We plan and install pallet transport in factories and build the vehicles to order in our own workshop. Customers now want a driverless low-lift pallet truck that carries pallets from floor stands to their lines.

1. We expect to build about 20 a year, at no more than €35,000 each in parts and labour, with no tooling paid for in advance.
2. It carries 1,400 kg on EUR pallets (1,200 x 800 x 144 mm), entered from the short side. The openings are 100 mm high and 227.5 mm wide, one each side of a 145 mm block. Guides hold the pallet within 5 mm sideways.
3. It lifts 120 mm in at most 5 s and keeps the load level.
4. It travels at 1.0 m/s, also up 3 % ramps.
5. One charge lasts an 8 hour shift, half of it spent moving, with 30 lifts an hour. Life is 400,000 lifts at full load.
6. It is at most 1,350 mm wide, 2,550 mm long and, with the forks up, 1,100 mm high. It turns on the spot within a 4.6 m circle.
7. It weighs at most 700 kg empty, because of customers' goods lifts.
8. It stops within 8 mm of its mark at stands and charging docks.
9. Our docks stay as they are. Two 60 A contacts sit 96 mm above the floor, 83.5 mm either side of centre. Two pilot contacts sit 60 mm up, 55 mm either side. All stand 80 mm out from the dock's wall and press with 40 N each.
10. ISO 3691-4 applies. A stop button must be in reach from the front and from either side, and no finger may get into the gap where the lift moves.
11. It works in dry halls with smooth concrete floors, at 5 to 40 °C.
12. One fitter changes a worn drive tyre on site within an hour.

The designer's answer:

## Where 1,400 kg stands

A truck that carries the pallet ahead of its wheels needs a counterweight. At 700 kg its own centre of mass would have to lie 1,400 x 600 / 700 = 1,200 mm behind the front axle just to balance. The mass and length limits rule that out, so wheels go under the load.

The drive wheel stands 240 mm behind the front and the load wheels 1,798 mm further back. The pallet's middle lies 1,435 mm behind the drive wheel, so the load wheels take 13.7 kN x 1,435 / 1,798 = 11.0 kN, plus about 1.3 kN of the truck's own weight. That is 6.2 kN under each fork. The drive wheel keeps about 5.9 kN loaded and 3.1 kN empty, with two sprung casters set to only 0.8 kN each so that they don't lift it.

Such soft springs wouldn't hold a leaning frame, so each caster has hard stops. At the top of a 3 % ramp the floor comes up to the casters by 0.03 x 268 x 1,530 / 1,798 = 6.8 mm, and stops with less play would lift the drive wheel. They leave 12 mm. The other 5 mm are for uneven floor and a worn drive tyre, which is changed before it has lost 4 mm of its radius. A caster stands 354 mm from the line between the drive wheel and a load wheel pair, so the frame leans 12 / 354, or 2 degrees, before it is caught. Beside the load's middle the support then reaches 240 mm out instead of 156 mm.

## Turning about the load wheels

Fixed rollers run true only when the turning centre lies on their own axle line. Two differential drive wheels under the body would turn the truck about their own midpoint and scrub the rollers sideways. One steered drive wheel, turned 90 degrees, swings the truck about the middle of the load wheel pairs, where the rollers scrub far less. The farthest point is then 2.05 m out. It also needs only one traction motor, gearbox and brake, which serves the price.

On a 3 % ramp with 2 % rolling resistance, 2,000 kg x 9.81 x 0.05 x 0.115 m = 113 Nm at the wheel. A 1.5 kW motor with a 30:1 gearbox gives 130 Nm continuously and 350 Nm at peak. Turning the 75 mm tyre at standstill takes about 0.6 x 5.9 kN x 75 / 4 mm = 66 Nm; the steering motor, through 50:1 and 112 to 20 teeth, is rated at 200 Nm.

A bought slewing ring hangs the drive unit from a 20 mm bridge plate. Steering covers only 90 degrees each way, so a slip ring isn't needed. The motor's leads lie as a loose spiral between a reel on the motor and a hoop under the electrical shelf.

## Lifting both ends from inside an 85 mm fork

Forks 170 mm wide and 560 mm across leave 20 mm outside and 37.5 mm inside in each pallet opening, and 15 mm above. An actuator at each tip would have to fit in that height. Instead one cylinder in the body lifts the heel, and a push rod in each fork swings a lever down at the tip.

A pulled rod wouldn't buckle, but it would have to join the lever below its pivot, which stands only 32 mm above the floor. A pushed rod joins above the pivot and stays behind the fork's flanks.

With the forks down, the wheel stands 160 mm from the lever's pivot and the rod works on a 28 mm arm: 6.2 x 160 / 28 = 35 kN. The rod is a 50 x 30 mm steel bar. Over 1,250 mm it buckles at 149 kN (Euler, I = 112,500 mm⁴).

Two cranks and two upper links, all 200 mm long and 300 mm apart in height, guide the fork frame as a parallelogram. Guide rails would need rollers and machined tracks; links need only reamed holes, pins and bushes. A 60 x 5 mm tube joins the upper links and keeps the forks from rolling. The crank moves its rod about 25 mm relative to the fork, so heel and tip both rise 122 mm.

The cylinder works hardest at the top, where the forks rise 1.07 mm for each mm of stroke: (1,400 + about 250) kg x 9.81 x 1.07 = 17.3 kN before friction. A 45 mm bore gives 20.7 kN at the 130 bar relief setting. At 4 L/min it rises 42 mm/s. A check valve holds the load, where a ball screw would need its own brake.

## Forks that are also the tension member

The rod's push returns through the fork as tension, which enters at the lever's pivot, 36 mm below the fork's neutral axis. The worst section between heel and lever sees 35 kN x 36 mm + 6.2 kN x 0.69 m − 6.2 kN x 0.54 m = 2.2 kNm. The fork is a 6 mm folded channel in S355 with two 10 mm ribs. Bending and tension together give about 140 MPa at its lower edge.

The ribs stop before the lever, so 12 mm pivot blocks double the flanks there. Their front ends taper, so the weld runs out away from the flank's lower edge. Two windows in each fork let the 82 mm rollers rise past the underside of the top plate, which is 79 mm up.

Lever and rod meet on a plain 22 mm pin in tempered 42CrMo4, bent with about 390 MPa against a yield strength of 750 MPa. Most other pivots are 25 mm pins in dry bushes, which need no grease.

## A body made without tooling

At 20 a year, pressed covers or castings would break the ban on tooling. Frames and covers are therefore laser cut and folded, the frames in S235 and S355, the covers mostly 2 mm DC01 and powder coated, which is enough in dry halls. Pivot holes are reamed in line after welding. The ring's seat and the pilots beside it are cut in one set-up, because they set the gear centres. A welded frame strays by up to 3 mm, so roof and rear guard have cross slots.

## Battery, dock and leads

A 48 V, 100 Ah lithium iron phosphate battery weighs 70 kg; lead-acid would press hard on the mass limit. It could stand in a side bay of the body, but there a hoist could lift it out only with the roof off, and its 220 mm width would need more than the 180 mm opening in the frame's top. It stands on the fork frame instead and lifts straight out. The cost is 380 mm of length and 70 kg more to raise each time.

The charging contacts are fixed copper bars low on the front, since the dock has the springs. Battery and tip scanner leads cross to the fork frame in loops clamped at both ends. The hydraulic hose makes one quarter turn to the cylinder.

## Build order and the tyre change

The fork frame is completed with its linkage, then joined to the drive frame by pins. The drive unit goes in from below and its motor from above; then come shelf, battery, bumpers and covers.

For a new tyre the fitter steers the wheel across, jacks the truck under the tower feet, undoes four screws, draws the apron forward and undoes its leads. The 230 mm wheel comes out through an arch 260 mm wide and 240 mm high.

Between body and fork frame, side shields stand 5 mm from the moving heel plate and a rubber wiper closes the top.

## Check against the brief

- **Volume, tooling, price:** no piece needs dedicated tooling. The price isn't costed; folded sheet, one drive wheel and one cylinder serve it. Before release, parts and labour must be added up against the €35,000.
- **Payload:** with the load centred it holds by calculation in rods, forks, pins and cylinder. Levers, welds, off-centre loads and the 3.4 kN that the cylinder has left for friction are to be tested. Under a centred load each roller carries at most about 3.2 kN, or 320 kg, against its 550 kg rating.
- **Pallet entry:** the forks fit; 5 mm of pallet error and 8 mm of truck error would leave 7 mm at the tighter side. The truck's error is to be tested.
- **Lift:** met, 122 mm for the 120 asked, in about 3 s of the 5 s allowed, level.
- **Speed and ramp:** 1.0 m/s is met on the level: 3,000 / 30 = 100 rpm at the 230 mm wheel gives 1.2 m/s, and rolling takes 45 Nm. The ramp takes 113 of 130 Nm if rolling resistance stays at 2 %; to be tested.
- **Shift:** about 3.5 of 4.8 kWh by estimate; to be tested.
- **400,000 lifts:** to be tested, first at the pivot blocks' welds.
- **Size:** met, 1,185 mm wide (limit 1,350), about 2,290 mm long in mid-lift (2,550), and 990 mm high at the raised hoisting eyes (1,100).
- **Turning circle:** met, 2 x 2.05 = 4.1 m of 4.6 m.
- **Mass:** about 600 kg by estimate; to be weighed.
- **Stopping within 8 mm:** to be tested.
- **Dock:** contact positions met, with bars 96 mm up and 83.5 mm out, pads 60 mm up and 55 mm out. The copper lies 53 mm behind the front stop button, which leaves 27 of the 80 mm for the springs' travel; charging to be tested.
- **Safety:** there is a stop button on the front and on each side slope of the roof. The lift gap is shielded at the sides and top, but not from below: with the forks up, the heel plate's edge stands 85 + 122 = 207 mm above the floor, and a hand can reach the linkage. A guard must close this way in before release. Conformity with ISO 3691-4 is to be tested.
- **Temperature:** to be tested, above all the electronics at 40 °C.
- **Tyre change in an hour:** to be tested.

Three other weak spots remain. With the forks down, the lever eyes clear the floor by only 13 mm, and the top of a 3 % ramp by 13 − 0.03 x 1,595 x 203 / 1,798 = 7.6 mm, so the route must be free of debris. Whether it can be kept so is still to be asked of the buyer; if not, the empty truck must travel with its forks partly raised. The wheel pairs are only 390 mm apart, so a tall load that sits off centre needs care. The casters' stops catch the frame only after it has leaned 2 degrees, and each caster is rated for 400 kg. Before release, tilt and driving tests must set the tallest load, its offset and the speed in bends. Braking depends on one tyre: with the forks up it carries about 5.6 kN, and at a grip of 0.5 the loaded truck needs about 0.36 m to stop from full speed. Down a 3 % ramp that becomes 1.0² / (2 x (1.4 − 0.29)) = 0.45 m. At full speed the scanners' protective fields must therefore be set to reach 1.0 m ahead, which leaves 0.55 m for the reaction time and the scanners' own error. Before release the stops must be measured down that ramp, and the fields lengthened if the longest stop, with these added, needs more.

design.py (build123d, millimetres) builds the pieces and their assembly, and ends with product, the parts list, where each made piece names the folder of its shop programs. Its other words: bodies: what moves as one, the first standing still; joins: how the copies of a body hold; joints: a tree, each at 0 in the pose drawn; stops: copies that meet at the end of a range; loops: pins that close a linkage; couples: gears, screws, belts and cables; rolls: how it runs on the floor; cables: drawn only; order: each copy with the way it comes from, and how far; show: about six seconds of the product at work; along: threaded on before the wire is fixed; bends: pressed aside as the other moves; carries: the load of its use; yearly: how many are made in a year; spec: the ratings, loads, sizes and flows of such a product; drives: what moves each axis; tools: tool points with their payload; unit: two parts of one bought reducer or screw. Part 1 of 5:

FILE: design.py
"""Driverless low-lift pallet truck: 1,400 kg, 120 mm lift, one steered drive wheel, hydraulic lift with push rods."""

from collections import defaultdict
from math import acos, asin, atan2, cos, degrees, exp, log, radians, sin, sqrt, tan

from build123d import *


# x runs across the truck, y from the red front toward the fork tips.

# ---- Covers
HALF, BACK, TOP, HEM = 515, 640, 900, 38  # half width, rear face, roof, lower edge
SKIN, SLOT_W = 2, 8
EDGE_BREAK = 0.3  # laser-cut steel is brushed on both faces before it is folded or coated; the break is not drawn
ROOF_NOSE, ROOF_BROW, ROOF_SHOULDER = (191, -1, 767), (270, 127, TOP), (417, 176, TOP)
EAVE_Z, BROW_END_Z = 842, 801
FRONT_HALF, FRONT_Z, WING_ANGLE, WING_FOOT_Z, WING_TOE_Z = 193, (459, 764.5), 55, 224, 210
FRONT_SLOTS, FRONT_SLOT_Z, FRONT_SLOT_PITCH = [322] * 9 + [267, 211], 711, 20
CHEEK_ANGLE, CHEEK_CORNER, CHEEK_TOP_Z = 23, (512, 164.5), (804, 839)
CHEEK_FOOT_Z, CHEEK_CUT = 215, (110, 295)  # lower edge; length and height of the corner over the scanner
CHEEK_SLOTS, CHEEK_SLOT_START, CHEEK_SLOT_PITCH, CHEEK_SLOT_RISE = [237] * 17 + [203, 170, 136, 103], (-278, 711), 19, 5.5
SEAM_SCREW_Z, SEAM_SCREW_IN = [423 + 75 * k for k in range(5)], 13
SEAM_GAP, SEAM_TONGUE = (2.5, 412, 736), 5
SIDE_CUT = ((167, 302), (318.5, 206))
REAR_SEAM_X, REAR_OPENING = 478, (262, 750)  # half width and height of the way for the lift
GUARD_Z = (600, 786)
SHIELD_T, SHIELD_GAP, SHIELD_FOOT, SHIELD_DEPTH, SHIELD_CORNER = 3, 5, 36, 100, 25  # beside the heel plate; ISO 13857 asks 10 behind a slot of 5, the lift is 35 in
WIPER_BAR, WIPER_LIP, WIPER_SCREW_X = (4, 22), (3, 36, 75), (80, 240)  # over the slot before the heel plate; its lip's thickness, and radius and angle as it is bent
COVER_SLOT = 12  # the welded frame's width strays 3 each way
FLANGE_X, RETURN_Y = 221, 67  # seam and end of the flanges that fix front panel and cheeks
RETURN_SCREW_Y, RETURN_SCREW_Z = 55, (260, 510, 760)
APRON_T, APRON_Y, APRON_Z, APRON_HALF, APRON_WING = 3, 54, 199, 206, 33
DESK_Y, DESK_Z, DESK_HALF = 21, (224, 439), 204  # the apron's recessed control face
CONTROL_OUTLINE = [(125, 255), (148, 270), (148, 318), (56, 318), (42, 340), (42, 398), (27, 423)]
CONTROL_SCREWS, APRON_SCREWS = [(23, 415), (43, 326)], [(141, 311), (122, 263)]  # the outer ones go on through the apron, and hold it to the frame
APRON_POST, APRON_POST_THREAD = (12, APRON_Y - DESK_Y), (4, 16)
STOP_OUTLINE, STOP_SCREWS = [(-76, 29), (-76, 12), (0, -18), (42, -18), (42, 29)], [(-66, 20), (32, -9), (32, 20)]  # about the roof's stop button
PANEL_HOLE, DISPLAY_HOLE = 22.3, 52.5  # IEC 60947-5-1 D22; M52 collar
CHARGE_OUTLINE, CHARGE_T, CHARGE_POCKET = [(112, 46), (129, 64), (129, 91), (75, 134)], 8, 2.5
BAR_AT, BAR_HALF, BAR_SCREW = (83.5, 96), [(-39.5, 13), (13.5, -30), (39.5, -30)], (33, -23)
PAD_AT, PAD_HALF, COPPER_T, COPPER_R = (55, 60), [(-18, -4), (-9, -11), (9, -11), (18, -4)], 3, 3.5
BAR_POST, BAR_POST_THREAD, BAR_POST_WAY = (16, 28), (8, 22), (17, 26)

# ---- Skirt and bumpers
SKIRT_T, SKIRT_TOP, SKIRT_FLANK, CORNER_ANGLE, SKIRT_END_Y = 4, 207, 210, 57, 360
FLAP_TIP = (510, 169, 297)
WHEEL_WAY = (130, 240)  # half width and height of the arch behind the apron, through which the drive wheel, steered across, is changed
SKIRT_CROWN = [(195, SKIRT_TOP), (165, 322), (133, 322), (133, 272)]  # spans the arch and carries the apron's posts
BUMPER_T, POD_FROM_CORNER, POD_BACK_T = 3, 113, 6
LID_Z, LID_SLOPE, LID_KNEE = 128, 16, 47
POD_PLAN = [(112, 0), (90, -96), (26, -135)]  # back, shoulder and nose, under the lid
POD_CHIN = 0.53  # where the leaning flank meets the lower edge, as a share of the shoulder facet
LAMP_SECTION = [(0.5, 123), (18, 123), (27, 86)]  # out from the skirt, height
LAMP_AT, LAMP_SIZE, LAMP_DEPTH = 152, (140, 16), 7
GUARD_AF, GUARD_AT = 28, (41, 54)
END_KNEE, END_TOE = ((48, -2, 92), (61, -36, 85)), (113, -39, 39)
HOOD_HALF, HOOD_Z, HOOD_NOSE = 54, (72, 193), [(54, -91), (26, -121)]
SCANNER_OUT, SCANNER_R, SCANNER_Z = 76, 47, (74, 132, 187)
CABLE_HOLE, WAY_HOLE = 30, 40  # for cable bushes
PLUG_WINDOW, SCANNER_SOCKETS, SOCKET_END = (52, 28), (-13, 13), 12  # M12, IEC 61076-2-101: supply with the safe outputs, Ethernet; they end inside the skirt

# ---- Drive frame
PLATE, TOWER_X, TOWER_REAR, FRAME_FOOT = 10, 235, 600, 50
JACK_FOOT = (100, HEM - 2)  # length and height of each tower's front foot, which stands proud of the skirt for a toe jack
DECK_Z, DECK_T, BRIDGE_Z, BRIDGE_T, BRIDGE_FRONT = 190, 12, 310, 20, 100
BULKHEAD_Y, BULKHEAD_T, BULKHEAD_TOP, HOSE_WAY, DECK_WAY = 405, 15, 570, (512, 340), (320, 190)
WING_Z, WING_T, POST_T, POST_LEG, POST_Z, REAR_FRAME_T, REAR_FRAME_X = 780, 4, 5, 32, (390, 792), 6, 268
BEAM, BEAM_WALL = 60, 5
SHELF_Z, SHELF_T, SHELF_Y, SHELF_PLAY = 660, 4, (110, 590), 3
RAIL, RAIL_SCREW = (20, 340, 12), (12, 150)  # under the shelf and the battery's lid; screws from the wall and from the middle
CLAMP, CLAMP_WAYS, CLAMP_SCREW, CLAMP_SLOT = (84, 24, 16), (-22.5, -7.5, 7.5, 22.5), 36, (60, 16)  # split cable clamps
CLIP_W, CLIP_T, CLIP_FOOT, CLIP_REACH, CLIP_BORES = 12, 1.5, 2, 7.5, {"Single clip": 5, "Twin clip": 10}  # P-clips for one lead and for two
CASTER_AT, CASTER_TRAIL, CASTER_D, CASTER_BOLTS = (385, 470), 38, 100, 86
BAY_AT, BAY_BOLTS = (372, 472), (150, 250)  # the power pack stands on the right
PORT_THREAD, OIL_WAY, HOSE_END, ELBOW_H = (13.2, 1.337, 12), 6, 62, 20  # G1/4, ISO 228; a crimped end is rigid for 62

# ---- Drive and steering
STEER_Y, WHEEL_D, WHEEL_W, WHEEL_PCD = 240, 230, 75, 80
TABLE_Z, TABLE_T, TABLE_D, MOTOR_PILOT, MOTOR_PCD, GEARBOX_PCD = 265, 12, 270, 95, 130, 202
MODULE, RING_TEETH, PINION_TEETH, BACKLASH, RING_H = 2.5, 112, 20, 0.2, 30
RING_BORE, RING_INNER_PCD, RING_RACE, RING_OUTER_PCD = 160, 188, 218, 250
RING_SEAT, STEER_PILOT, ENCODER_PILOT, RING_DOWEL = 2, 60, 58, (6, 20)
DOWEL_FIT, DOWEL_SLOT = 6.03, 8  # the turntable takes one of the ring's dowels in a hole, the other in a slot that points to it
STOP_LUG, STOP_LUG_ANGLE, STOP_PIN, STOP_PIN_PCD, STEER_STOP = (159, 24), 126, (20, 65), 312, 95  # the lug meets a pin at 95 degrees each way
STOP_PIN_SEAT = 19.97
PINION_X = MODULE * (RING_TEETH + PINION_TEETH) / 2
PINION_BORE, PINION_W, PINION_HUB, KEY_W, KEYWAY_TO = 20, 28, (38, 14), 6, 12.8  # key DIN 6885 6 x 6
LAYSHAFT_X, SPUR_RATIO, BEVEL_RATIO = 68, 3, 10
RING_Z = TABLE_Z + TABLE_T
STATOR_H, BRAKE_H, ENCODER_H, MOTOR_SHAFT = 175, 42, 34, 19

# ---- Cassette for the traction motor's leads: a reel on the motor, in a hoop under the shelf
REEL_D, REEL_T, DRUM_D, DRUM_H, REEL_PAD, CASSETTE_WALL = 254, 5, 126, 56, 21, 3
REEL_POST, REEL_POST_PCD, INSERT = (8, 95), 78, (5, 8)  # hexagon spacers M5; heat-set inserts M4
HOOP_D, HOOP_Z, HOOP_EAR, HOOP_EAR_PCD, HOOP_EAR_ANGLES = 260, (-72, -2), (14, 4.5), 280, (-5, 115, 235)  # its rim clears the units' screws
BAND_R, BAND_ANGLES = (72, 121), (-145, 385)  # where the leads' free spiral begins and ends
BAND_CLAMPS = {"power": (-180, 460, 30), "signal": (-270, 410, 20)}  # angles of the clamps on reel and shelf; radius of the leads' bends there
REEL_Z = RING_Z + STATOR_H + BRAKE_H + REEL_POST[1]

# ---- Forks
FORK_X, FORK_W, FORK_T, FORK_R, FORK_TOP, FORK_FOOT, FORK_TIP = 195, 170, 6, 9, 85, 37, 2275
HEEL_Y, HEEL_T, HEEL_TOP = 680, 15, 800  # always higher than the way in the rear wall, so no edge passes an edge
HOIST_EYE, HOIST_EYE_AT = 30, (235, 830)  # over the empty truck's centre of mass
RIB_GAP, RIB_END = 2 * (TOWER_X - FORK_X), 1826
DOUBLER_Y, DOUBLER_TOP, DOUBLER_TAPER, DOUBLER_TIP = (1600, 2040), 67, 160, 8  # the pivot blocks double the flanks past the ribs' ends and the relief
BLOCK_T, BLOCK_TOP = 12, 80  # the outer pivot block fills the relief in the fork's corner
SLEEVE, SLEEVE_Z = (14, 1, 1460), FORK_TOP - FORK_T - FORK_R  # conduit from heel to tip; the lead's straight M8 plug, 10 across, passes its bore
WINDOW, WINDOW_Y, RELIEF_Y, TIP_PLATE_Y, TIP_PLATE_T = (97, 74), (1984, 2114), (1848, 1925), 2200, 6
ROLLER_D, ROLLER_W, BOGIE_PITCH, BOGIE_X = 82, 60, 130, 31

# ---- Battery box and pallet stop on the fork frame
PALLET, STOP_BAR = 1200, (500, 100, 15)  # a EUR pallet, EN 13698-1, ends flush with the tips
BOX_HALF, BOX_TOP, BOX_T, BOX_FLOOR_T = 265, 480, 4, 8
BOX_PLAY = 1  # between the floor and each wall: the folded box's width strays 0.7 each way
BOX_REAR = FORK_TIP - PALLET - STOP_BAR[2]
BATTERY, BATTERY_Y, BATTERY_BOLTS, BATTERY_PEG, ISOLATOR_AT = (460, 220, 335), 840, (70, 254), (20, 80), (60, -55)

# ---- Lift linkage as (y, z), lowered
LIFT, STROKE, ARM, LINK_RISE = 120, 120, 200, 300
CRANK_PIVOT = Vector(455, 148)
FORK_PIVOT = CRANK_PIVOT + (sqrt(ARM ** 2 - (LIFT / 2) ** 2), -LIFT / 2)
CRANK_THROW, CRANK_LEAN, LEVER_THROW, LEVER_LEAN = 45, 42.5, 30.5, 23.5
CRANK_PIN = FORK_PIVOT + Vector(0, -CRANK_THROW).rotate(Axis.Z, -CRANK_LEAN)
LEVER_PIVOT = Vector(1878, 32)
LEVER_PIN = LEVER_PIVOT + Vector(0, LEVER_THROW).rotate(Axis.Z, LEVER_LEAN)
BOGIE_PIVOT = Vector(LEVER_PIVOT.X + 160, ROLLER_D / 2)
RAM_FOOT, RAM_HEAD, LUG_RISE, RAM_GAP = Vector(575, 150), Vector(HEEL_Y - BEAM / 2, 500), 30, 56
CRANK_T, CRANK_GAP, LEVER_X, LEVER_NOSE, LINK_R = 20, 32, 43, 8, 26
CRANK_HALF = CRANK_GAP / 2 + CRANK_T  # over the plates of a crank, and of an upper link
TUBE, TUBE_AT, TUBE_BELLY = (60, 5), 75, 40
PIVOT, BUSH_SEAT, BUSH_FLANGE, BUSH_CHAMFER, LEAD_IN = 25, 28, 1.5, 1.7, 0.6  # wrapped bushes ISO 3547: seats H7, pins f7
BOGIE_BUSH_SEAT, HEAD_BUSH_SEAT = 23, 25
BOGIE_JOURNAL, CRANK_JOURNAL = (20, 18), (PIVOT, 22)  # in the bushes; the ends are pressed into the plates
LEVER_JOURNAL, LEVER_EYE_R = 22, 15
SHIM = (35, 2)  # DIN 988, chosen from 0.5 to 3.5 at assembly to leave 0.5 a side; drawn at nominal
SLIP, PRESS, GRIND = 0.03, 0.04, 0.15
PIN_HEAD, PIN_SCREW_R = (52, 6), 19
KEEPER, KEEPER_FLAT, KEEPER_SCREW_R, KEEPER_ANGLE = (15, 5), 6.5, 20.5, 45
ROD_SECTION, ROD_HEAD, ROD_HEAD_W = (50, 30), (45, 30), 84  # 35 kN at rated load; buckles at 149 kN (Euler), 115 kN (EN 1993)
EYE_D, EYE_W, EYE_NOSE, EYE_NECK, EYE_SHANK, EYE_THREAD, EYE_SET = 46, 30, 22, 45, 48, 20, 40
EYE_PILOT, ROD_MOUTH, ROD_BORE_DEPTH, ROD_SCREW_AT, SET_NUT_H = (16, 30), (20.5, 16), 46, 27, 18  # the nut sets the rod 5 mm either way
ROD_HEAD_NECK, ROD_HEAD_LAND = ROD_HEAD[0] - ROD_HEAD[1] / 2, (13, 1.5)  # each side of the land under its bushes, the head is stepped to clear the lever's shaft
ROD_LENGTH = round((LEVER_PIN - CRANK_PIN).length - EYE_NECK - EYE_SET - ROD_HEAD_NECK)
BEARING, AXLE_COLLAR, AXLE_SPACER = (20, 47, 14), (25, 27), 3.5  # 6204-2RS
SWITCH_REACH, SWITCH_MARGIN = 135, 6  # along the upper link; the switches answer within 6 mm of each end of the lift

# ---- Interface board
BOARD, BOARD_R, BOARD_HOLES, BOARD_T, BOARD_STANDOFF = (110, 70), 3, (100, 60), 2, 12
BOARD_PLUGS = {"supply": (-30, 27), "inputs": (24, 27),
               **{name: (-36 + 12 * k, -27) for k, name in enumerate(("left lamp", "right lamp", "left beacon", "right beacon", "left fan", "right fan"))}}

CLEAR = {3: 3.4, 4: 4.5, 5: 5.5, 6: 6.6, 8: 9, 10: 11}  # ISO 273
CLINCH = {4: (5.4, 7.9, 2), 6: (8.7, 11, 4)}  # self-clinching nuts: hole, body, height
SINK = {5: 11.2, 10: 22.4}  # countersinks for ISO 10642
PITCH = {3: 0.5, 4: 0.7, 5: 0.8, 6: 1, 8: 1.25, 10: 1.5, 20: 2.5}
LEFT, RIGHT, FORE, AFT, DOWN, UP = (-1, 0, 0), (1, 0, 0), (0, -1, 0), (0, 1, 0), (0, 0, -1), (0, 0, 1)
ON, UNDER = (Align.CENTER, Align.CENTER, Align.MIN), (Align.CENTER, Align.CENTER, Align.MAX)
SIDES = {"right": 1, "left": -1}


# ================================================================ Frames and seats

def seat(point, way):
    """The place of a screw or fitting whose head looks that way."""
    return Plane(point, x_dir=AFT if abs(Vector(way).X) > 0.99 else Vector(RIGHT) - Vector(way) * Vector(way).X, z_dir=way).location


def aimed(point, way, toward):
    """The place of an elbow that screws on that way; its Y, the outlet, points square to that and toward a point."""
    return Plane(point, (Vector(toward) - Vector(point)).cross(Vector(way)), way).location


def twin(place):
    """The same place on the other side of the truck."""
    p = Plane(place)
    return Plane((-p.origin.X, p.origin.Y, p.origin.Z), (p.x_dir.X, -p.x_dir.Y, -p.x_dir.Z), (-p.z_dir.X, p.z_dir.Y, p.z_dir.Z)).location


def both(*places):
    return [*places, *map(twin, places)]


def across(x, point=Vector()):
    """A frame on a cross axis: its X runs aft, its Y up, its Z to the right."""
    return Plane((x, point.X, point.Y), AFT, RIGHT).location


def facing(y):
    """A frame that looks forward: its X runs to the right, its Y up."""
    return Plane((0, y, 0), RIGHT, FORE).location


def round_steering(radius, angle, z):
    """A frame on a circle about the steering axis: its X runs anticlockwise, its Y inward."""
    return DRIVE * Rot(0, 0, angle) * Pos(radius, 0, z) * Rot(0, 0, 90)


def clips_on(y, *clips):
    """P-clips on a face that looks forward, from where their leads pass: each one's piece and place."""
    return [(piece, facing(y) * Pos(x, z) * Rot(0, 0, turn) * Pos(-CLIP_REACH - CLIP_BORES[piece] / 2, 0)) for piece, x, z, turn in clips]


def grid(width, length):
    return [(i * width / 2, j * length / 2) for i in (-1, 1) for j in (-1, 1)]


def circle_of(diameter, angles):
    return [(diameter / 2 * cos(radians(a)), diameter / 2 * sin(radians(a))) for a in angles]


def spots(frame, points, z=0):
    return [frame * Pos(x, y, z) for x, y in points]


def mirrored(half):
    return [*half, *[(-p[0], *p[1:]) for p in reversed(half)]]


def sided(way, s):
    return (s * tuple(way)[0], *tuple(way)[1:])


def through(a, b, c):
    return Plane(a, z_dir=(Vector(b) - Vector(a)).cross(Vector(c) - Vector(a)))


def onto(plane, point, way):
    """Where the line from a point meets a plane."""
    point, way = Vector(point), Vector(way)
    return point + way * ((plane.origin - point).dot(plane.z_dir) / way.dot(plane.z_dir))


FLIP = Rot(180, 0, 0)
SKIRT_Y = APRON_Y + APRON_T
CHEEK = Pos(*CHEEK_CORNER) * Rot(0, 0, CHEEK_ANGLE)
FLANK = Pos(APRON_HALF, SKIRT_Y) * Rot(0, 0, CHEEK_ANGLE)
CORNER = FLANK * Pos(SKIRT_FLANK, 0) * Rot(0, 0, CORNER_ANGLE - CHEEK_ANGLE)
POD = CORNER * Pos(POD_FROM_CORNER, 0)
TOWER_FRONT = onto(Plane.YZ.offset(TOWER_X + PLATE), (FLANK * Pos(0, SKIRT_T)).position, Plane(FLANK).x_dir).Y
POST = Pos(onto(Plane.YZ.offset(HALF - SKIN), (CHEEK * Pos(0, SKIN)).position, Plane(CHEEK).x_dir))
DRIVE = Pos(0, STEER_Y)
AXLE = Vector(STEER_Y, WHEEL_D / 2)
BRIDGE_TOP = Pos(0, STEER_Y, BRIDGE_Z + BRIDGE_T)
SHELF = Pos(0, 0, SHELF_Z)
REAR_FRAME_Y = BACK - SKIN - REAR_FRAME_T
ROOF_RISE = Vector(ROOF_BROW) - Vector(ROOF_NOSE)
ROOF_FRONT = seat((0, ROOF_NOSE[1], ROOF_NOSE[2]), Vector(0, -ROOF_RISE.Z, ROOF_RISE.Y).normalized())
ROOF_SIDE = Plane((HALF, 0, EAVE_Z), AFT, (TOP - EAVE_Z, 0, HALF - ROOF_SHOULDER[0])).location
CONTROL_FACE = facing(DESK_Y - SKIN)
CHARGE_FACE = facing(APRON_Y - CHARGE_T)
COPPER = CHARGE_FACE * Pos(0, 0, COPPER_T / 2 - CHARGE_POCKET)
LAMP_LEAN = degrees(atan2(LAMP_SECTION[2][0] - LAMP_SECTION[1][0], LAMP_SECTION[1][1] - LAMP_SECTION[2][1]))
LAMP = FLANK * Pos(LAMP_AT, -LAMP_SECTION[1][0], LAMP_SECTION[1][1]) * Rot(90 - LAMP_LEAN, 0, 0) * Pos(0, -18)
SCANNER = POD * Pos(0, -SCANNER_OUT)
LINK_UP = Vector(0, LINK_RISE)
ROD_SLOPE = degrees(atan2((LEVER_PIN - CRANK_PIN).Y, (LEVER_PIN - CRANK_PIN).X))
RAM_LENGTH = (RAM_HEAD - RAM_FOOT).length
RAM_WAY = Vector(0, (RAM_HEAD - RAM_FOOT).X, (RAM_HEAD - RAM_FOOT).Y).normalized()
RAM = seat((0, RAM_FOOT.X, RAM_FOOT.Y), RAM_WAY)
BEAM_HALF = FORK_X - RIB_GAP / 2 - PLATE
BLOCK_X = FORK_W / 2 - FORK_T - BLOCK_T
HEEL_HALF = FORK_X + FORK_W / 2

DISPLAY = ROOF_FRONT * Pos(0, 96)
BEACON = ROOF_SIDE * Pos(245, 56)
STOP_PLATE = ROOF_SIDE * Pos(575, 50)
ANTENNA = Pos(0, 447, TOP)
FRONT_STOP, LIFT_BUTTONS, RESET, SELECTOR, *SOCKETS = spots(CONTROL_FACE, [(0, 396), (0, 351), (-60, 292), (60, 292), (120, 292), (-120, 292)])
FAN_SIZE, FAN_DEPTH, FAN_BOLTS, FAN = 92, 25, 82.5, seat((100, BACK, 838), AFT)
SWITCH_EDGE = TUBE_BELLY + (LINK_R - TUBE_BELLY) * (SWITCH_REACH - TUBE_AT) / (ARM - TUBE_AT)
LIFT_SWITCHES = [across(TOWER_X + PLATE, CRANK_PIVOT + LINK_UP + Vector(SWITCH_REACH, s * SWITCH_EDGE).rotate(Axis.Z, s * degrees(asin((LIFT / 2 - SWITCH_MARGIN) / ARM))))
                 for s in (-1, 1)]
CENTRE_SWITCH = BRIDGE_TOP * Pos(0, RING_OUTER_PCD / 2)
PALLET_SENSOR = seat((0, BOX_REAR - BOX_T, 112), FORE)  # faces the pallet's deck lowered and lifted, 5 behind the stop
TIP_SCANNER = seat((0, TIP_PLATE_Y + TIP_PLATE_T, 57), AFT)  # looks out through the tip and the notches of its flanks
BATTERY_AT, LID = Pos(0, BATTERY_Y, FORK_TOP + BOX_FLOOR_T), Pos(0, 0, BOX_TOP)
REEL, HOOP = DRIVE * Pos(0, 0, REEL_Z), DRIVE * SHELF * Pos(0, 0, -SHELF_T)  # the cassette and its clamps
REEL_CLAMPS = {name: round_steering(BAND_R[0], first, REEL_Z - REEL_PAD) * FLIP for name, (first, last, bend) in BAND_CLAMPS.items()}
HOOP_CLAMPS = {name: round_steering(BAND_R[1] - 1, last, SHELF_Z) for name, (first, last, bend) in BAND_CLAMPS.items()}
SHELF_WAY, SHELF_CLAMP, TIP_CLAMP = SHELF * Pos(95, 405), SHELF * Pos(-90, 574), SHELF * Pos(80, 574)  # for the leads of steering, battery and tip scanners
ENCODER_LANE_Z, SWITCH_LANE_X, TIP_LANE_X, TIP_LANE_Z = 540, 93, 120, (130, 430)  # where leads are clipped to bulkhead and heel plate
BULKHEAD_CLIPS = clips_on(BULKHEAD_Y, ("Twin clip", -100, ENCODER_LANE_Z, 90), ("Twin clip", 45, ENCODER_LANE_Z, 90), ("Single clip", SWITCH_LANE_X, 450, 180))
HEEL_CLIPS = clips_on(HEEL_Y, ("Single clip", -60, TIP_LANE_Z[0], 90), ("Single clip", 60, TIP_LANE_Z[0], 90), ("Twin clip", TIP_LANE_X, 200, 0),
                      *[("Twin clip", x, TIP_LANE_Z[1], 0) for x in (TIP_LANE_X, TIP_CLAMP.position.X)])
HEEL_CLAMP = seat((SHELF_CLAMP.position.X, HEEL_Y + HEEL_T, 445), AFT)

# Units on the shelf: middle, size
UNITS = {"Traction drive": ((-145, 225), (120, 170, 55)), "Steering drive": ((160, 200), (85, 130, 40)),
         "Main fuse": ((-190, 405), (32, 80, 34)), "Main contactor": ((-120, 365), (56, 48, 66)),
         "Charge contactor": ((-122, 445), (96, 48, 66)), "Converter": ((15, 164), (160, 64, 45)),
         "Computer": ((120, 500), (180, 90, 58)), "Safety controller": ((165, 370), (90, 110, 85)),
         "Branch fuses": ((-28, 472), (80, 38, 30)), "Precharge relay": ((-47, 252), (56, 40, 35)), "Minus bar": ((-140, 520), (120, 24, 20))}
UNIT_TERMINALS = dict(zip(UNITS, [(1, 9), (1, 7), (1, 2), (3, 1), (5, 1), (8, 1), (6, 2), (5, 6), (4, 2), (3, 1), (6, 1)]))
UNIT_EAR = 7
BOARD_AT = SHELF * Pos(40, 252, BOARD_STANDOFF - SHELF_T)

# Screw seats, on the right side where there are two
SEAM_CHEEK = [Pos(0, 0, z) * POST * Rot(0, 0, CHEEK_ANGLE) * seat((-SEAM_SCREW_IN, -SKIN, 0), FORE) for z in SEAM_SCREW_Z]
SEAM_SIDE = [POST * seat((SKIN, SEAM_SCREW_IN, z), RIGHT) for z in SEAM_SCREW_Z]
CONTROL_SEATS, APRON_SEATS = spots(CONTROL_FACE, mirrored(CONTROL_SCREWS)), spots(CONTROL_FACE, mirrored(APRON_SCREWS))
STOP_PLATE_SEATS = spots(STOP_PLATE, STOP_SCREWS, SKIN)
CONTACT_SEATS = spots(COPPER, [(BAR_AT[0] + k * BAR_SCREW[0], BAR_AT[1] + k * BAR_SCREW[1]) for k in (-1, 1)] + [PAD_AT], COPPER_T / 2)
RETURN_SEATS = [seat((FLANGE_X, RETURN_SCREW_Y, z), RIGHT) for z in RETURN_SCREW_Z]
BAR_POST_SEAT = COPPER * Pos(*BAR_AT, -COPPER_T / 2) * FLIP
ROOF_SEATS = [Pos(TOWER_X + PLATE / 2, y, TOP) for y in (190, 380, 570)]
GUARD_SEATS = [seat((TOWER_X + PLATE / 2, TOWER_REAR + SKIN, z), AFT) for z in (715, 760)]
SIDE_REAR_SEATS = [seat((493, BACK, z), AFT) for z in (100, 430, 760)]
SHIELD_SEATS, REAR_WALL_SEATS = ([seat((x, BACK, z), AFT) for z in (100, 430, 760)] for x in (305, 464))
WIPER_SEATS = [seat((x, BACK + WIPER_BAR[0], REAR_OPENING[1] + 9), AFT) for x in WIPER_SCREW_X]
STUD_SEATS = [seat((x, SKIRT_Y, z), AFT) for x, z in mirrored([(165, 60), (165, 175)])]
BUMPER_SEATS = [POD * seat((x, SKIRT_T, z), AFT) for x, z in mirrored([(56, 56), (76, 104)])]
HOOD_SEATS = [POD * seat((x, 0, 108), AFT) for x in (-38, 38)]
SCANNER_SEATS = [POD * seat((s * HOOD_HALF, y, 92), (s, 0, 0)) for s in (-1, 1) for y in (-39, -59)]
SCANNER_WAY, LAMP_WAY = POD * seat((0, SKIRT_T, 94), AFT), FLANK * seat((LAMP_AT, SKIRT_T, 100), AFT)
CASTER_SEATS = spots(Pos(*CASTER_AT, DECK_Z - 8) * FLIP, grid(CASTER_BOLTS, CASTER_BOLTS))
BAY_SEATS = spots(Pos(*BAY_AT, DECK_Z) * FLIP, grid(*BAY_BOLTS))
EIGHT = [22.5 + 45 * k for k in range(8)]
RING_TOP_SEATS = spots(BRIDGE_TOP, circle_of(RING_INNER_PCD, EIGHT))
RING_FOOT_SEATS = spots(DRIVE * Pos(0, 0, TABLE_Z) * FLIP, circle_of(RING_OUTER_PCD, EIGHT))
RING_DOWELS = spots(DRIVE, circle_of(RING_OUTER_PCD, (0, 180)), RING_Z + RING_DOWEL[1] / 2)
STOP_SWING = STEER_STOP + degrees(asin((STOP_LUG[1] + STOP_PIN[0]) / STOP_PIN_PCD))
STOP_PINS = spots(BRIDGE_TOP, circle_of(STOP_PIN_PCD, (STOP_LUG_ANGLE - STOP_SWING, STOP_LUG_ANGLE + STOP_SWING)))
GEARBOX_SEATS = spots(DRIVE * Pos(0, 0, TABLE_Z - 12) * FLIP, circle_of(GEARBOX_PCD, (70, 110, 160, 200, 250, 290)))
MOTOR_SEATS = spots(DRIVE, circle_of(MOTOR_PCD, (45, 135, 225, 315)), RING_Z + 10)
REEL_POST_SEATS = spots(REEL, circle_of(REEL_POST_PCD, (30, 150, 270)), -REEL_POST[1])
REEL_SEATS = [at * Pos(0, 0, REEL_POST[1] + REEL_T) for at in REEL_POST_SEATS]
HOOP_SEATS = [at * FLIP for at in spots(HOOP, circle_of(HOOP_EAR_PCD, HOOP_EAR_ANGLES), -HOOP_EAR[1])]
WHEEL_SEATS = spots(across(-6, AXLE) * FLIP, circle_of(WHEEL_PCD, range(0, 360, 72)))
STEER_MOTOR, ANGLE_ENCODER = BRIDGE_TOP * Pos(PINION_X, 0), BRIDGE_TOP * Pos(-PINION_X, 0)
STEER_SEATS, ENCODER_SEATS = spots(STEER_MOTOR, grid(72, 72), 10), spots(ANGLE_ENCODER, grid(60, 60), 6)
SHELF_RAIL, LID_RAIL = Pos(TOWER_X, sum(SHELF_Y) / 2, SHELF_Z - SHELF_T), Pos(BOX_HALF - BOX_T, (HEEL_Y + HEEL_T + BOX_REAR - BOX_T) / 2, BOX_TOP)
RAIL_HOLES = [(-RAIL_SCREW[0], s * RAIL_SCREW[1]) for s in (-1, 1)]
SHELF_SEATS, LID_SEATS = spots(SHELF_RAIL, RAIL_HOLES, SHELF_T), spots(LID_RAIL, RAIL_HOLES, SKIN)
CLAMP_SEATS = [Pos(s * CLAMP_SCREW, 0, CLAMP[2]) for s in (-1, 1)]
BATTERY_SEATS = spots(BATTERY_AT, grid(*BATTERY_BOLTS), 6)
TIP_SEATS = spots(TIP_SCANNER, [(-60, 0), (60, 0)], 5)
UNIT_SEATS = {name: spots(SHELF * Pos(*at), grid((w - 14) * (w > 60), l + 2 * UNIT_EAR)[:4 if w > 60 else 2], 3) for name, (at, (w, l, h)) in UNITS.items()}
BOARD_SEATS = spots(BOARD_AT, grid(*BOARD_HOLES), BOARD_T)
FAN_SEATS = spots(FAN, grid(FAN_BOLTS, FAN_BOLTS))


# ================================================================ Features

def outline(points, radius=0, mode=Mode.ADD):
    """A polygon in the open sketch, with rounded corners."""
    with BuildSketch() as shape:
        Polygon(*[tuple(p)[:2] for p in points], align=None)
        if radius:
            fillet(shape.vertices(), radius)
    face = shape.face()
    add(face if face.normal_at().Z > 0 else -face, mode=mode)


def strap(*eyes):
    """A link in the open sketch: round ends (middle, radius) and the tangents between each and the next."""
    for middle, radius in eyes:
        with Locations(middle):
            Circle(radius)
    for (a, ra), (b, rb) in zip(eyes, eyes[1:]):
        way, turn = (b - a).normalized(), degrees(acos((ra - rb) / (b - a).length))
        up, down = way.rotate(Axis.Z, turn), way.rotate(Axis.Z, -turn)
        outline([a + down * ra, b + down * rb, b + up * rb, a + up * ra])


def holes(seats, d, depth, frame=Location()):
    """Round holes down from seats, in a piece that stands at frame."""
    with Locations(*[frame.inverse() * s for s in seats]):
        Cylinder(d / 2, depth, align=UNDER, mode=Mode.SUBTRACT)


def slots(seats, size, depth, frame=Location(), radius=0):
    """Slots along the seats' X, or windows with this corner radius, in a piece that stands at frame."""
    with BuildSketch(*[Plane(frame.inverse() * s) for s in seats]) as shapes:
        RectangleRounded(*size, radius) if radius else SlotOverall(*size)
    extrude(shapes.sketch, amount=-depth, mode=Mode.SUBTRACT)


def eyes(points, d):
    with Locations(*points):
        Circle(d / 2, mode=Mode.SUBTRACT)


def sunk(points, d, mouth, face):
    """Through holes, countersunk at 90 degrees from a face."""
    with Locations(*[Pos(p) * face for p in points]):
        CounterSinkHole(d / 2, mouth / 2, counter_sink_angle=90)


def clamp_holes(clamp, depth, frame):
    """The slot and the tapped holes under a cable clamp, in a plate that stands at frame."""
    slots([clamp], CLAMP_SLOT, depth, frame)
    holes([clamp * at for at in CLAMP_SEATS], 4, CLAMP[2] + depth, frame)


def turned(*profile, at=Location(), mode=Mode.ADD):
    """A body of revolution about Z from (diameter, z) corners."""
    plane = Plane(at * Plane.XZ.location)
    with BuildSketch(plane) as section:
        outline([(d / 2, z) for d, z in profile])
    revolve(section.sketch, Axis(at), mode=mode)


def block(size, at=(0, 0, 0), radius=0, mode=Mode.ADD):
    """A box that stands on a point, its upright edges rounded."""
    with BuildSketch(Plane(origin=at)) as plan:
        RectangleRounded(*size[:2], radius) if radius else Rectangle(*size[:2])
    extrude(plan.sketch, amount=size[2], mode=mode)


def boss(d, z0, z1, at=Location(), mode=Mode.ADD):
    with Locations(at * Pos(0, 0, z0)):
        Cylinder(d / 2, z1 - z0, align=ON, mode=mode)


def fold(t, r, outside, *walls, seam=0.6):
    """Sheet metal from the corners of its outer faces; the first looks toward outside. Each wall hangs on the
    first one that it meets by a bend of inner radius r; its other shared edges are seams."""
    walls = [[Vector(p) for p in wall] for wall in walls]
    edges = lambda wall: list(zip(wall, wall[1:] + wall[:1]))
    normal = lambda wall: sum((a.cross(b) for a, b in edges(wall)), Vector()).normalized()
    if normal(walls[0]).dot(Vector(outside)) < 0:
        walls[0].reverse()

    def shared(one, other):
        for i, (a, b) in enumerate(edges(one)):
            way = (b - a).normalized()
            for j, (c, d) in enumerate(edges(other)):
                start, end = (c - a).dot(way), (d - a).dot(way)
                if max((p - a).cross(way).length for p in (c, d)) < 1e-4 and min(max(start, end), (b - a).length) - max(min(start, end), 0) > 1:
                    return i, j, start < end

    setback, bends = defaultdict(float), []
    for k, wall in enumerate(walls):
        for rank, m in enumerate(m for m in range(k) if shared(walls[m], wall)):
            if shared(walls[m], wall)[2]:
                wall.reverse()
            i, j, _ = shared(walls[m], wall)
            (a, b), n, n2 = edges(walls[m])[i], normal(walls[m]), normal(wall)
            angle, convex = n.get_angle(n2), (b - a).cross(n).dot(n2) > 0
            setback[m, i] = setback[k, j] = (t * convex + (0 if rank else r)) * tan(radians(angle / 2)) + (seam / 2 if rank else 0)
            if not rank:
                bends.append((m, i, k, j, angle, convex))
    flats = []
    for k, wall in enumerate(walls):
        n, ways = normal(wall), [(b - a).normalized() for a, b in edges(wall)]
        lines = [Plane(a + n.cross(w) * setback[k, i], z_dir=n.cross(w)) for i, (a, w) in enumerate(zip(wall, ways))]
        flats.append([onto(lines[i], lines[i - 1].origin, ways[i - 1]) for i in range(len(wall))])
        plane = Plane(wall[0], ways[0], n)
        with BuildSketch(plane) as face:
            outline([plane.to_local_coords(p) for p in flats[k]])
        extrude(face.sketch, amount=-t)
    for m, i, k, j, angle, convex in bends:
        (a, b), (c, d), n = edges(flats[m])[i], edges(flats[k])[j], normal(walls[m])
        way = (b - a).normalized()
        start, end = max(0, (d - a).dot(way)), min((b - a).length, (c - a).dot(way))
        with BuildSketch(Plane(a, way, way.cross(n))) as section:
            outline([(start, -t), (end, -t), (end, 0), (start, 0)])
        revolve(section.sketch, Axis(a - n * (r + t) if convex else a + n * r, n.cross(normal(walls[k]))), angle)


def gear(teeth, first=0.0):
    """A 20 degree involute outline in the open sketch; a tooth stands at first, in pitches from +X."""
    pitch = MODULE * teeth / 2
    base, root, tip = pitch * cos(radians(20)), pitch - 1.25 * MODULE, pitch + MODULE
    involute = lambda r: degrees(tan(acos(base / r)) - acos(base / r))
    half = lambda r: 90 / teeth - degrees(BACKLASH / 2 / pitch) + involute(pitch) - involute(max(r, base))
    polar = lambda r, a: Vector(r, 0).rotate(Axis.Z, a)
    radii = [max(base, root) + (tip - max(base, root)) * k / 4 for k in range(5)]
    with BuildLine() as rim:
        for k in range(teeth):
            a, step = (k + first) * 360 / teeth, 360 / teeth
            for s in (-1, 1):
                Spline(*[polar(r, a + s * half(r)) for r in radii])
                if root < base:
                    Line(polar(root, a + s * half(root)), polar(base, a + s * half(base)))
            RadiusArc(polar(tip, a - half(tip)), polar(tip, a + half(tip)), -tip)
            RadiusArc(polar(root, a + half(root)), polar(root, a + step - half(root)), -root)
    make_face(rim.edges())


def other_hand(make):
    with BuildPart() as piece:
        add(make())
        mirror(about=Plane.YZ, mode=Mode.REPLACE)
    return piece.part


# ================================================================ Covers

def make_roof():
    left = lambda wall: [(-p.X, p.Y, p.Z) for p in map(Vector, wall)]
    brow_end = onto(Plane.XY.offset(BROW_END_Z), ROOF_NOSE, ROOF_RISE)
    eave = onto(through(ROOF_BROW, ROOF_SHOULDER, brow_end), (HALF, 0, EAVE_Z), AFT)
    ridge_end = (ROOF_SHOULDER[0], BACK, TOP)
    corner, side = [ROOF_BROW, brow_end, eave, ROOF_SHOULDER], [ROOF_SHOULDER, eave, (HALF, BACK, EAVE_Z), ridge_end]
    with BuildPart() as roof:
        fold(SKIN, SKIN, UP, mirrored([ROOF_BROW, ROOF_SHOULDER, ridge_end]), mirrored([ROOF_NOSE, ROOF_BROW]), corner, left(corner), side, left(side))
        holes([DISPLAY], DISPLAY_HOLE, SKIN)
        holes([ANTENNA, *both(BEACON, STOP_PLATE)], PANEL_HOLE, SKIN)
        holes(both(*STOP_PLATE_SEATS), CLINCH[4][0], 2 * SKIN)
        slots(both(*ROOF_SEATS), (COVER_SLOT, CLEAR[5]), SKIN)
    return roof.part


def make_front_panel():
    wing = lambda x, z: (x, (x - FRONT_HALF) * tan(radians(WING_ANGLE)), z)
    seam_top, desk_x = CHEEK_TOP_Z[0] - 2, DESK_HALF + 3
    side = [wing(FRONT_HALF, FRONT_Z[0]), wing(desk_x, DESK_Z[1]), wing(desk_x, WING_FOOT_Z), wing(FLANGE_X, WING_TOE_Z),
            wing(FLANGE_X, seam_top), wing(214, 798.5), wing(FRONT_HALF, FRONT_Z[1])]
    flange = [wing(FLANGE_X, WING_TOE_Z), (FLANGE_X, RETURN_Y, WING_TOE_Z), (FLANGE_X, RETURN_Y, seam_top), wing(FLANGE_X, seam_top)]
    with BuildPart() as panel:
        fold(SKIN, SKIN, FORE, mirrored([wing(FRONT_HALF, z) for z in FRONT_Z]),
             *[[(s * x, y, z) for x, y, z in wall] for s in (1, -1) for wall in (side, flange)])
        with BuildSketch(Plane.XZ):
            for k, length in enumerate(FRONT_SLOTS):
                with Locations((0, FRONT_SLOT_Z - k * FRONT_SLOT_PITCH)):
                    SlotOverall(length, SLOT_W)
        extrude(amount=-SKIN, mode=Mode.SUBTRACT)
        holes(both(*RETURN_SEATS), CLEAR[5], SKIN)
    return panel.part


def make_apron():
    levels = [(FRONT_HALF - 2, 3.5, FRONT_Z[0] - 2.5), (DESK_HALF, DESK_Y, DESK_Z[1]), (DESK_HALF, DESK_Y, DESK_Z[0]), (DESK_HALF, APRON_Y, APRON_Z)]
    lip, desk, step = (mirrored(levels[k:k + 2]) for k in range(3))
    knee = APRON_HALF + APRON_T * tan(radians(CHEEK_ANGLE / 2))
    tip = Vector(knee, APRON_Y) + Vector(APRON_WING, 0).rotate(Axis.Z, CHEEK_ANGLE)
    wing = [(knee, APRON_Y, HEM), (tip.X, tip.Y, 69), (tip.X, tip.Y, 204), (knee, APRON_Y, APRON_Z - 3)]
    with BuildPart() as apron:
        fold(APRON_T, APRON_T, FORE, desk, lip, step, mirrored([(knee, APRON_Y, HEM), (knee, APRON_Y, APRON_Z)]), wing, [(-x, y, z) for x, y, z in wing])
        with BuildSketch(Plane(facing(DESK_Y))):
            with Locations(*[(s.position.X, s.position.Z) for s in (FRONT_STOP, LIFT_BUTTONS, RESET, SELECTOR)]):
                RectangleRounded(31, 33, 4)  # for the contact blocks
        extrude(amount=-APRON_T, mode=Mode.SUBTRACT)
        holes(SOCKETS, 33, SKIN + APRON_T)
        holes(CONTROL_SEATS, CLINCH[4][0], SKIN + APRON_T)
        holes(APRON_SEATS, CLEAR[4], SKIN + APRON_T)
        holes(both(*CONTACT_SEATS), INSULATOR[0][0] + 0.5, CHARGE_T + APRON_T + 1)
        holes(both(BAR_POST_SEAT * FLIP), BAR_POST_WAY[1], CHARGE_T + APRON_T)
    return apron.part


def make_apron_post():
    with BuildPart() as post:
        boss(APRON_POST[0], -APRON_POST[1], 0)
        holes([Location()], *APRON_POST_THREAD)
    return post.part


def make_right_cheek():
    width = (CHEEK_CORNER[0] - FLANGE_X) / cos(radians(CHEEK_ANGLE))
    depth = RETURN_Y - (CHEEK * Pos(-width, 0)).position.Y
    end = Vector(-width, 0) + Vector(0, depth).rotate(Axis.Z, -CHEEK_ANGLE)
    with BuildPart() as cheek:
        fold(SKIN, SKIN, FORE,
             [(-width, 0, WING_FOOT_Z), (12 - width, 0, CHEEK_FOOT_Z), (-CHEEK_CUT[0], 0, CHEEK_FOOT_Z), (0, 0, CHEEK_CUT[1]), (0, 0, CHEEK_TOP_Z[1]), (-width, 0, CHEEK_TOP_Z[0])],
             [(-width, 0, WING_FOOT_Z), (end.X, end.Y, WING_FOOT_Z), (end.X, end.Y, CHEEK_TOP_Z[0]), (-width, 0, CHEEK_TOP_Z[0])])
        with BuildSketch(Plane.XZ):
            for k, length in enumerate(CHEEK_SLOTS):
                with Locations(Pos(*CHEEK_SLOT_START) * Pos(0, -k * CHEEK_SLOT_PITCH) * Rot(0, 0, CHEEK_SLOT_RISE) * Pos(length / 2, 0)):
                    SlotOverall(length, SLOT_W)
        extrude(amount=-SKIN, mode=Mode.SUBTRACT)
        gap_ends = [SEAM_GAP[1], *[z + s * SEAM_TONGUE / 2 for z in SEAM_SCREW_Z for s in (-1, 1)], SEAM_GAP[2]]
        for foot, top in zip(gap_ends[::2], gap_ends[1::2]):
            block((2 * SEAM_GAP[0], 2 * SKIN, top - foot), (0, 0, foot), mode=Mode.SUBTRACT)
        holes(SEAM_CHEEK, CLEAR[5], SKIN, CHEEK)
        with BuildSketch(*[Plane(CHEEK.inverse() * at) for at in RETURN_SEATS]):
            SlotOverall(13, 9, rotation=90)  # over the front panel's screw heads
        extrude(amount=SKIN, mode=Mode.SUBTRACT)
    return cheek.part


def make_left_cheek():
    return other_hand(make_right_cheek)


def under_roof(x):
    """Height of the covers' upper edge under the roof's side slope."""
    return min(EAVE_Z + (HALF - x) * (TOP - EAVE_Z) / (HALF - ROOF_SHOULDER[0]) - 2.8, TOP - SKIN - 0.5)


def make_right_side_panel():
    top = EAVE_Z - 2.2
    with BuildPart() as panel:
        fold(SKIN, SKIN, RIGHT,
             [(HALF, y, z) for y, z in (*SIDE_CUT, (SIDE_CUT[1][0], HEM), (BACK, HEM), (BACK, top), (SIDE_CUT[0][0], top))],
             [(HALF, BACK, HEM), (REAR_SEAM_X, BACK, HEM), (REAR_SEAM_X, BACK, under_roof(REAR_SEAM_X)), (HALF, BACK, under_roof(HALF))])
        holes(SEAM_SIDE + SIDE_REAR_SEATS, CLEAR[5], SKIN)
    return panel.part


def make_left_side_panel():
    return other_hand(make_right_side_panel)


def make_rear_wall():
    edge, ridge = REAR_SEAM_X - 1, ROOF_SHOULDER[0] - 1
    with BuildPart() as wall:
        with BuildSketch():
            outline(mirrored([REAR_OPENING, (REAR_OPENING[0], HEM), (edge, HEM), (edge, under_roof(edge)), (ridge, under_roof(0))]), 3)
            for s in (1, -1):
                for k in range(-4, 5):
                    with Locations((s * FAN.position.X, FAN.position.Z + 9 * k)):
                        SlotOverall(round(2 * sqrt(43 ** 2 - (9 * k) ** 2)), 6, mode=Mode.SUBTRACT)
        extrude(amount=SKIN)
        holes(both(*SHIELD_SEATS, *REAR_WALL_SEATS), CLEAR[5], SKIN, facing(BACK))
        holes(both(*WIPER_SEATS), CLINCH[4][0], WIPER_BAR[0] + SKIN, facing(BACK))
        holes(both(*FAN_SEATS), CLEAR[4], SKIN, facing(BACK))
    return wall.part


def make_rear_guard():
    half, lip, (foot, top) = REAR_OPENING[0] + SKIN, BACK - SKIN - 3, GUARD_Z
    with BuildPart() as guard:
        fold(SKIN, SKIN, FORE, mirrored([(half, TOWER_REAR, z) for z in GUARD_Z]), mirrored([(half, y, top) for y in (TOWER_REAR, lip)]),
             *[[(x, TOWER_REAR, foot), (x, lip, foot), (x, lip, top), (x, TOWER_REAR, top)] for x in (half, -half)])
        slots(both(*GUARD_SEATS), (COVER_SLOT, CLEAR[5]), SKIN)
    return guard.part


SHIELD = Pos(HEEL_HALF + SHIELD_GAP, BACK, SHIELD_SEATS[1].position.Z)

def make_side_shield():
    half = SHIELD.position.Z - HEM
    blade = [(0, 0, half), (0, SHIELD_DEPTH - SHIELD_CORNER, half), (0, SHIELD_DEPTH, half - SHIELD_CORNER)]
    with BuildPart() as shield:
        fold(SHIELD_T, SHIELD_T, LEFT, [*blade, *[(x, y, -z) for x, y, z in blade[::-1]]], [(0, 0, half), (SHIELD_FOOT, 0, half), (SHIELD_FOOT, 0, -half), (0, 0, -half)])
        slots([at * Pos(0, 0, SHIELD_T) for at in SHIELD_SEATS], (COVER_SLOT, CLEAR[5]), SHIELD_T, SHIELD)
    return shield.part


def make_front_backing():
    with BuildPart() as backing:
        with BuildSketch():
            RectangleRounded(FRONT_SLOTS[0] + 30, FRONT_SLOT_PITCH * len(FRONT_SLOTS) + 20, 6)
        extrude(amount=SKIN / 2, both=True)
    return backing.part


def make_cheek_backing():
    with BuildPart() as backing:
        with BuildSketch():
            outline([(-290, 316), (-165, 324), (-34, 420), (-34, 750), (-290, 726)], 6)
        extrude(amount=SKIN / 2, both=True)
    return backing.part


def make_control_plate():
    with BuildPart() as plate:
        with BuildSketch():
            outline(mirrored(CONTROL_OUTLINE), 4)
        extrude(amount=-SKIN)
        holes(CONTROL_SEATS + APRON_SEATS, CLEAR[4], SKIN, CONTROL_FACE)
        holes([FRONT_STOP, LIFT_BUTTONS, RESET, SELECTOR, *SOCKETS], PANEL_HOLE, SKIN, CONTROL_FACE)
    return plate.part


def make_stop_plate():
    with BuildPart() as plate:
        with BuildSketch():
            outline(STOP_OUTLINE, 4)
            eyes([(0, 0)], PANEL_HOLE)
            eyes(STOP_SCREWS, CLEAR[4])
        extrude(amount=SKIN / 2, both=True)
    return plate.part


def contact_outline(half):
    return [*half, *[(-x, -y) for x, y in half]]


def make_charging_plate():
    with BuildPart() as plate:
        with BuildSketch():
            outline(mirrored(CHARGE_OUTLINE), 4)
        extrude(amount=-CHARGE_T)
        with BuildSketch():
            for s in (1, -1):
                for (x0, y0), half in ((BAR_AT, BAR_HALF), (PAD_AT, PAD_HALF)):
                    outline([(s * (x0 + x), y0 + y) for x, y in contact_outline(half)], COPPER_R)
            offset(amount=0.3)
        extrude(amount=-CHARGE_POCKET, mode=Mode.SUBTRACT)
        holes(both(*CONTACT_SEATS), CLEAR[5], CHARGE_T + 1, CHARGE_FACE)
        holes(both(BAR_POST_SEAT * FLIP), BAR_POST_WAY[0], CHARGE_T, CHARGE_FACE)
    return plate.part


def make_charging_bar():
    with BuildPart() as bar:
        with BuildSketch():
            outline(contact_outline(BAR_HALF), COPPER_R)
            eyes(contact_outline([BAR_SCREW]), CLEAR[5])
        extrude(amount=COPPER_T / 2, both=True)
    return bar.part


def make_pilot_pad():
    with BuildPart() as pad:
        with BuildSketch():
            outline(contact_outline(PAD_HALF), COPPER_R)
            eyes([(0, 0)], CLEAR[5])
        extrude(amount=COPPER_T / 2, both=True)
    return pad.part


def make_bar_post():
    (d, length), (thread, depth) = BAR_POST, BAR_POST_THREAD
    with BuildPart() as post:
        boss(d, 0, length)
        boss(thread, length - depth, length, mode=Mode.SUBTRACT)
    return post.part


INSULATOR, LUG_T = [(9, -2.5), (9, 0), (17, 0), (17, 3)], 1.5
SPRING_WASHER, WIDE_WASHER = (18, 2), (15, 1.2)
NUT_M5 = (5, 8, 4.7)  # thread, across flats, height
BAR_LUG, PAD_LUG = (8, 9, 34), (5, 4, 20)  # stud, barrel and reach


def make_insulator():
    with BuildPart() as bush:
        turned((CLEAR[5], INSULATOR[0][1]), *INSULATOR, (CLEAR[5], INSULATOR[-1][1]))
    return bush.part


# ================================================================ Bumpers

LID_SLANT = Plane((0, -LID_KNEE, LID_Z), RIGHT, (0, -sin(radians(LID_SLOPE)), cos(radians(LID_SLOPE))))
POD_BACK, POD_SHOULDER, POD_NOSE = (Vector(*POD_PLAN[0], LID_Z - BUMPER_T - 1.3), *[onto(LID_SLANT.offset(-BUMPER_T - 1), (*p, 0), UP) for p in POD_PLAN[1:]])
POD_JAW = Vector(*POD_PLAN[1], HEM) + (Vector(POD_PLAN[2]) - Vector(POD_PLAN[1])) * POD_CHIN
POD_FLANK = through(POD_BACK, POD_JAW, POD_SHOULDER)
POD_FLANK = POD_FLANK if POD_FLANK.z_dir.X > 0 else -POD_FLANK
POD_INNER_FLANK = Plane(FLANK.inverse() * POD * twin(POD_FLANK.location))  # where the bars end, from the skirt's flank
END_UPPER, END_LOWER = through(*END_KNEE, Vector(END_KNEE[0]) + UP), through(*END_KNEE, END_TOE)
END_UPPER, END_LOWER = (p if p.z_dir.X < 0 else -p for p in (END_UPPER, END_LOWER))


def make_pod_wall():
    on_flank = lambda y, z: onto(POD_FLANK, (0, y, z), RIGHT)
    flank = [on_flank(-1.5, POD_BACK.Z), on_flank(-1.5, HEM + 1), POD_JAW, POD_SHOULDER, on_flank(-LID_KNEE + 2, POD_BACK.Z - 0.2)]
    nose_foot = Vector(POD_NOSE.X, POD_NOSE.Y, HEM)
    shoulder = [POD_SHOULDER, POD_JAW, nose_foot, POD_NOSE]
    with BuildPart() as wall:
        fold(BUMPER_T, BUMPER_T, FORE, mirrored([tuple(nose_foot), tuple(POD_NOSE)]),
             *[[(s * p.X, p.Y, p.Z) for p in facet] for s in (1, -1) for facet in (shoulder, flank)])
    return wall.part


def make_pod_lid():
    knee = (107, -LID_KNEE, LID_Z)
    nose = [tuple(onto(LID_SLANT, (x + 1.5, y - 1, 0), UP)) for x, y in POD_PLAN[1:]]
    with BuildPart() as lid:
        fold(BUMPER_T, BUMPER_T, UP, mirrored([knee, *nose]), mirrored([(POD_PLAN[0][0] + 2, 0, LID_Z), knee]))
        block((2 * HOOD_HALF + 7, 2 * LID_KNEE, 30), (0, 0, LID_Z - 20), mode=Mode.SUBTRACT)
        with BuildSketch(LID_SLANT):
            strap((Vector(0, 12), HOOD_HALF + 3.5), (Vector(0, LID_KNEE - SCANNER_OUT - 2), SCANNER_R + 4))
            outline(mirrored([(HOOD_HALF + 3.5, -26), (HOOD_HALF + 3.5, 12)]))
        extrude(amount=10, both=True, mode=Mode.SUBTRACT)
    return lid.part


def make_pod_back():
    inside = POD_FLANK.offset(-BUMPER_T)
    with BuildPart() as plate:
        with BuildSketch():
            outline(mirrored([(onto(inside, (0, -POD_BACK_T, z), RIGHT).X, z) for z in (HEM + 4, LID_Z - BUMPER_T)]))
            outline(mirrored([(PLUG_WINDOW[0] / 2, z) for z in (SCANNER_WAY.position.Z - PLUG_WINDOW[1] / 2, LID_Z + 4)]), 4, Mode.SUBTRACT)
        extrude(amount=POD_BACK_T)
        holes(BUMPER_SEATS, 6, 12, POD * facing(0))
        holes(HOOD_SEATS, CLEAR[6], 10, POD * facing(0))
    return plate.part


def make_right_lamp_bar():
    ends = (END_UPPER.offset(-BUMPER_T - 0.2), POD_INNER_FLANK.offset(1.5))
    rows = [[onto(end, (0, -out, z), RIGHT) for end in ends] for out, z in LAMP_SECTION]
    rows[2][0] = onto(END_UPPER.offset(-BUMPER_T - 2.5), rows[2][0], RIGHT)
    with BuildPart() as bar:
        fold(BUMPER_T, BUMPER_T, FORE, rows[1] + rows[2][::-1], rows[0] + rows[1][::-1])
        with BuildSketch(Plane(FLANK.inverse() * LAMP)):
            RectangleRounded(LAMP_SIZE[0] - 5.4, LAMP_SIZE[1] - 5.4, 3)
        extrude(amount=-BUMPER_T, mode=Mode.SUBTRACT)
    return bar.part
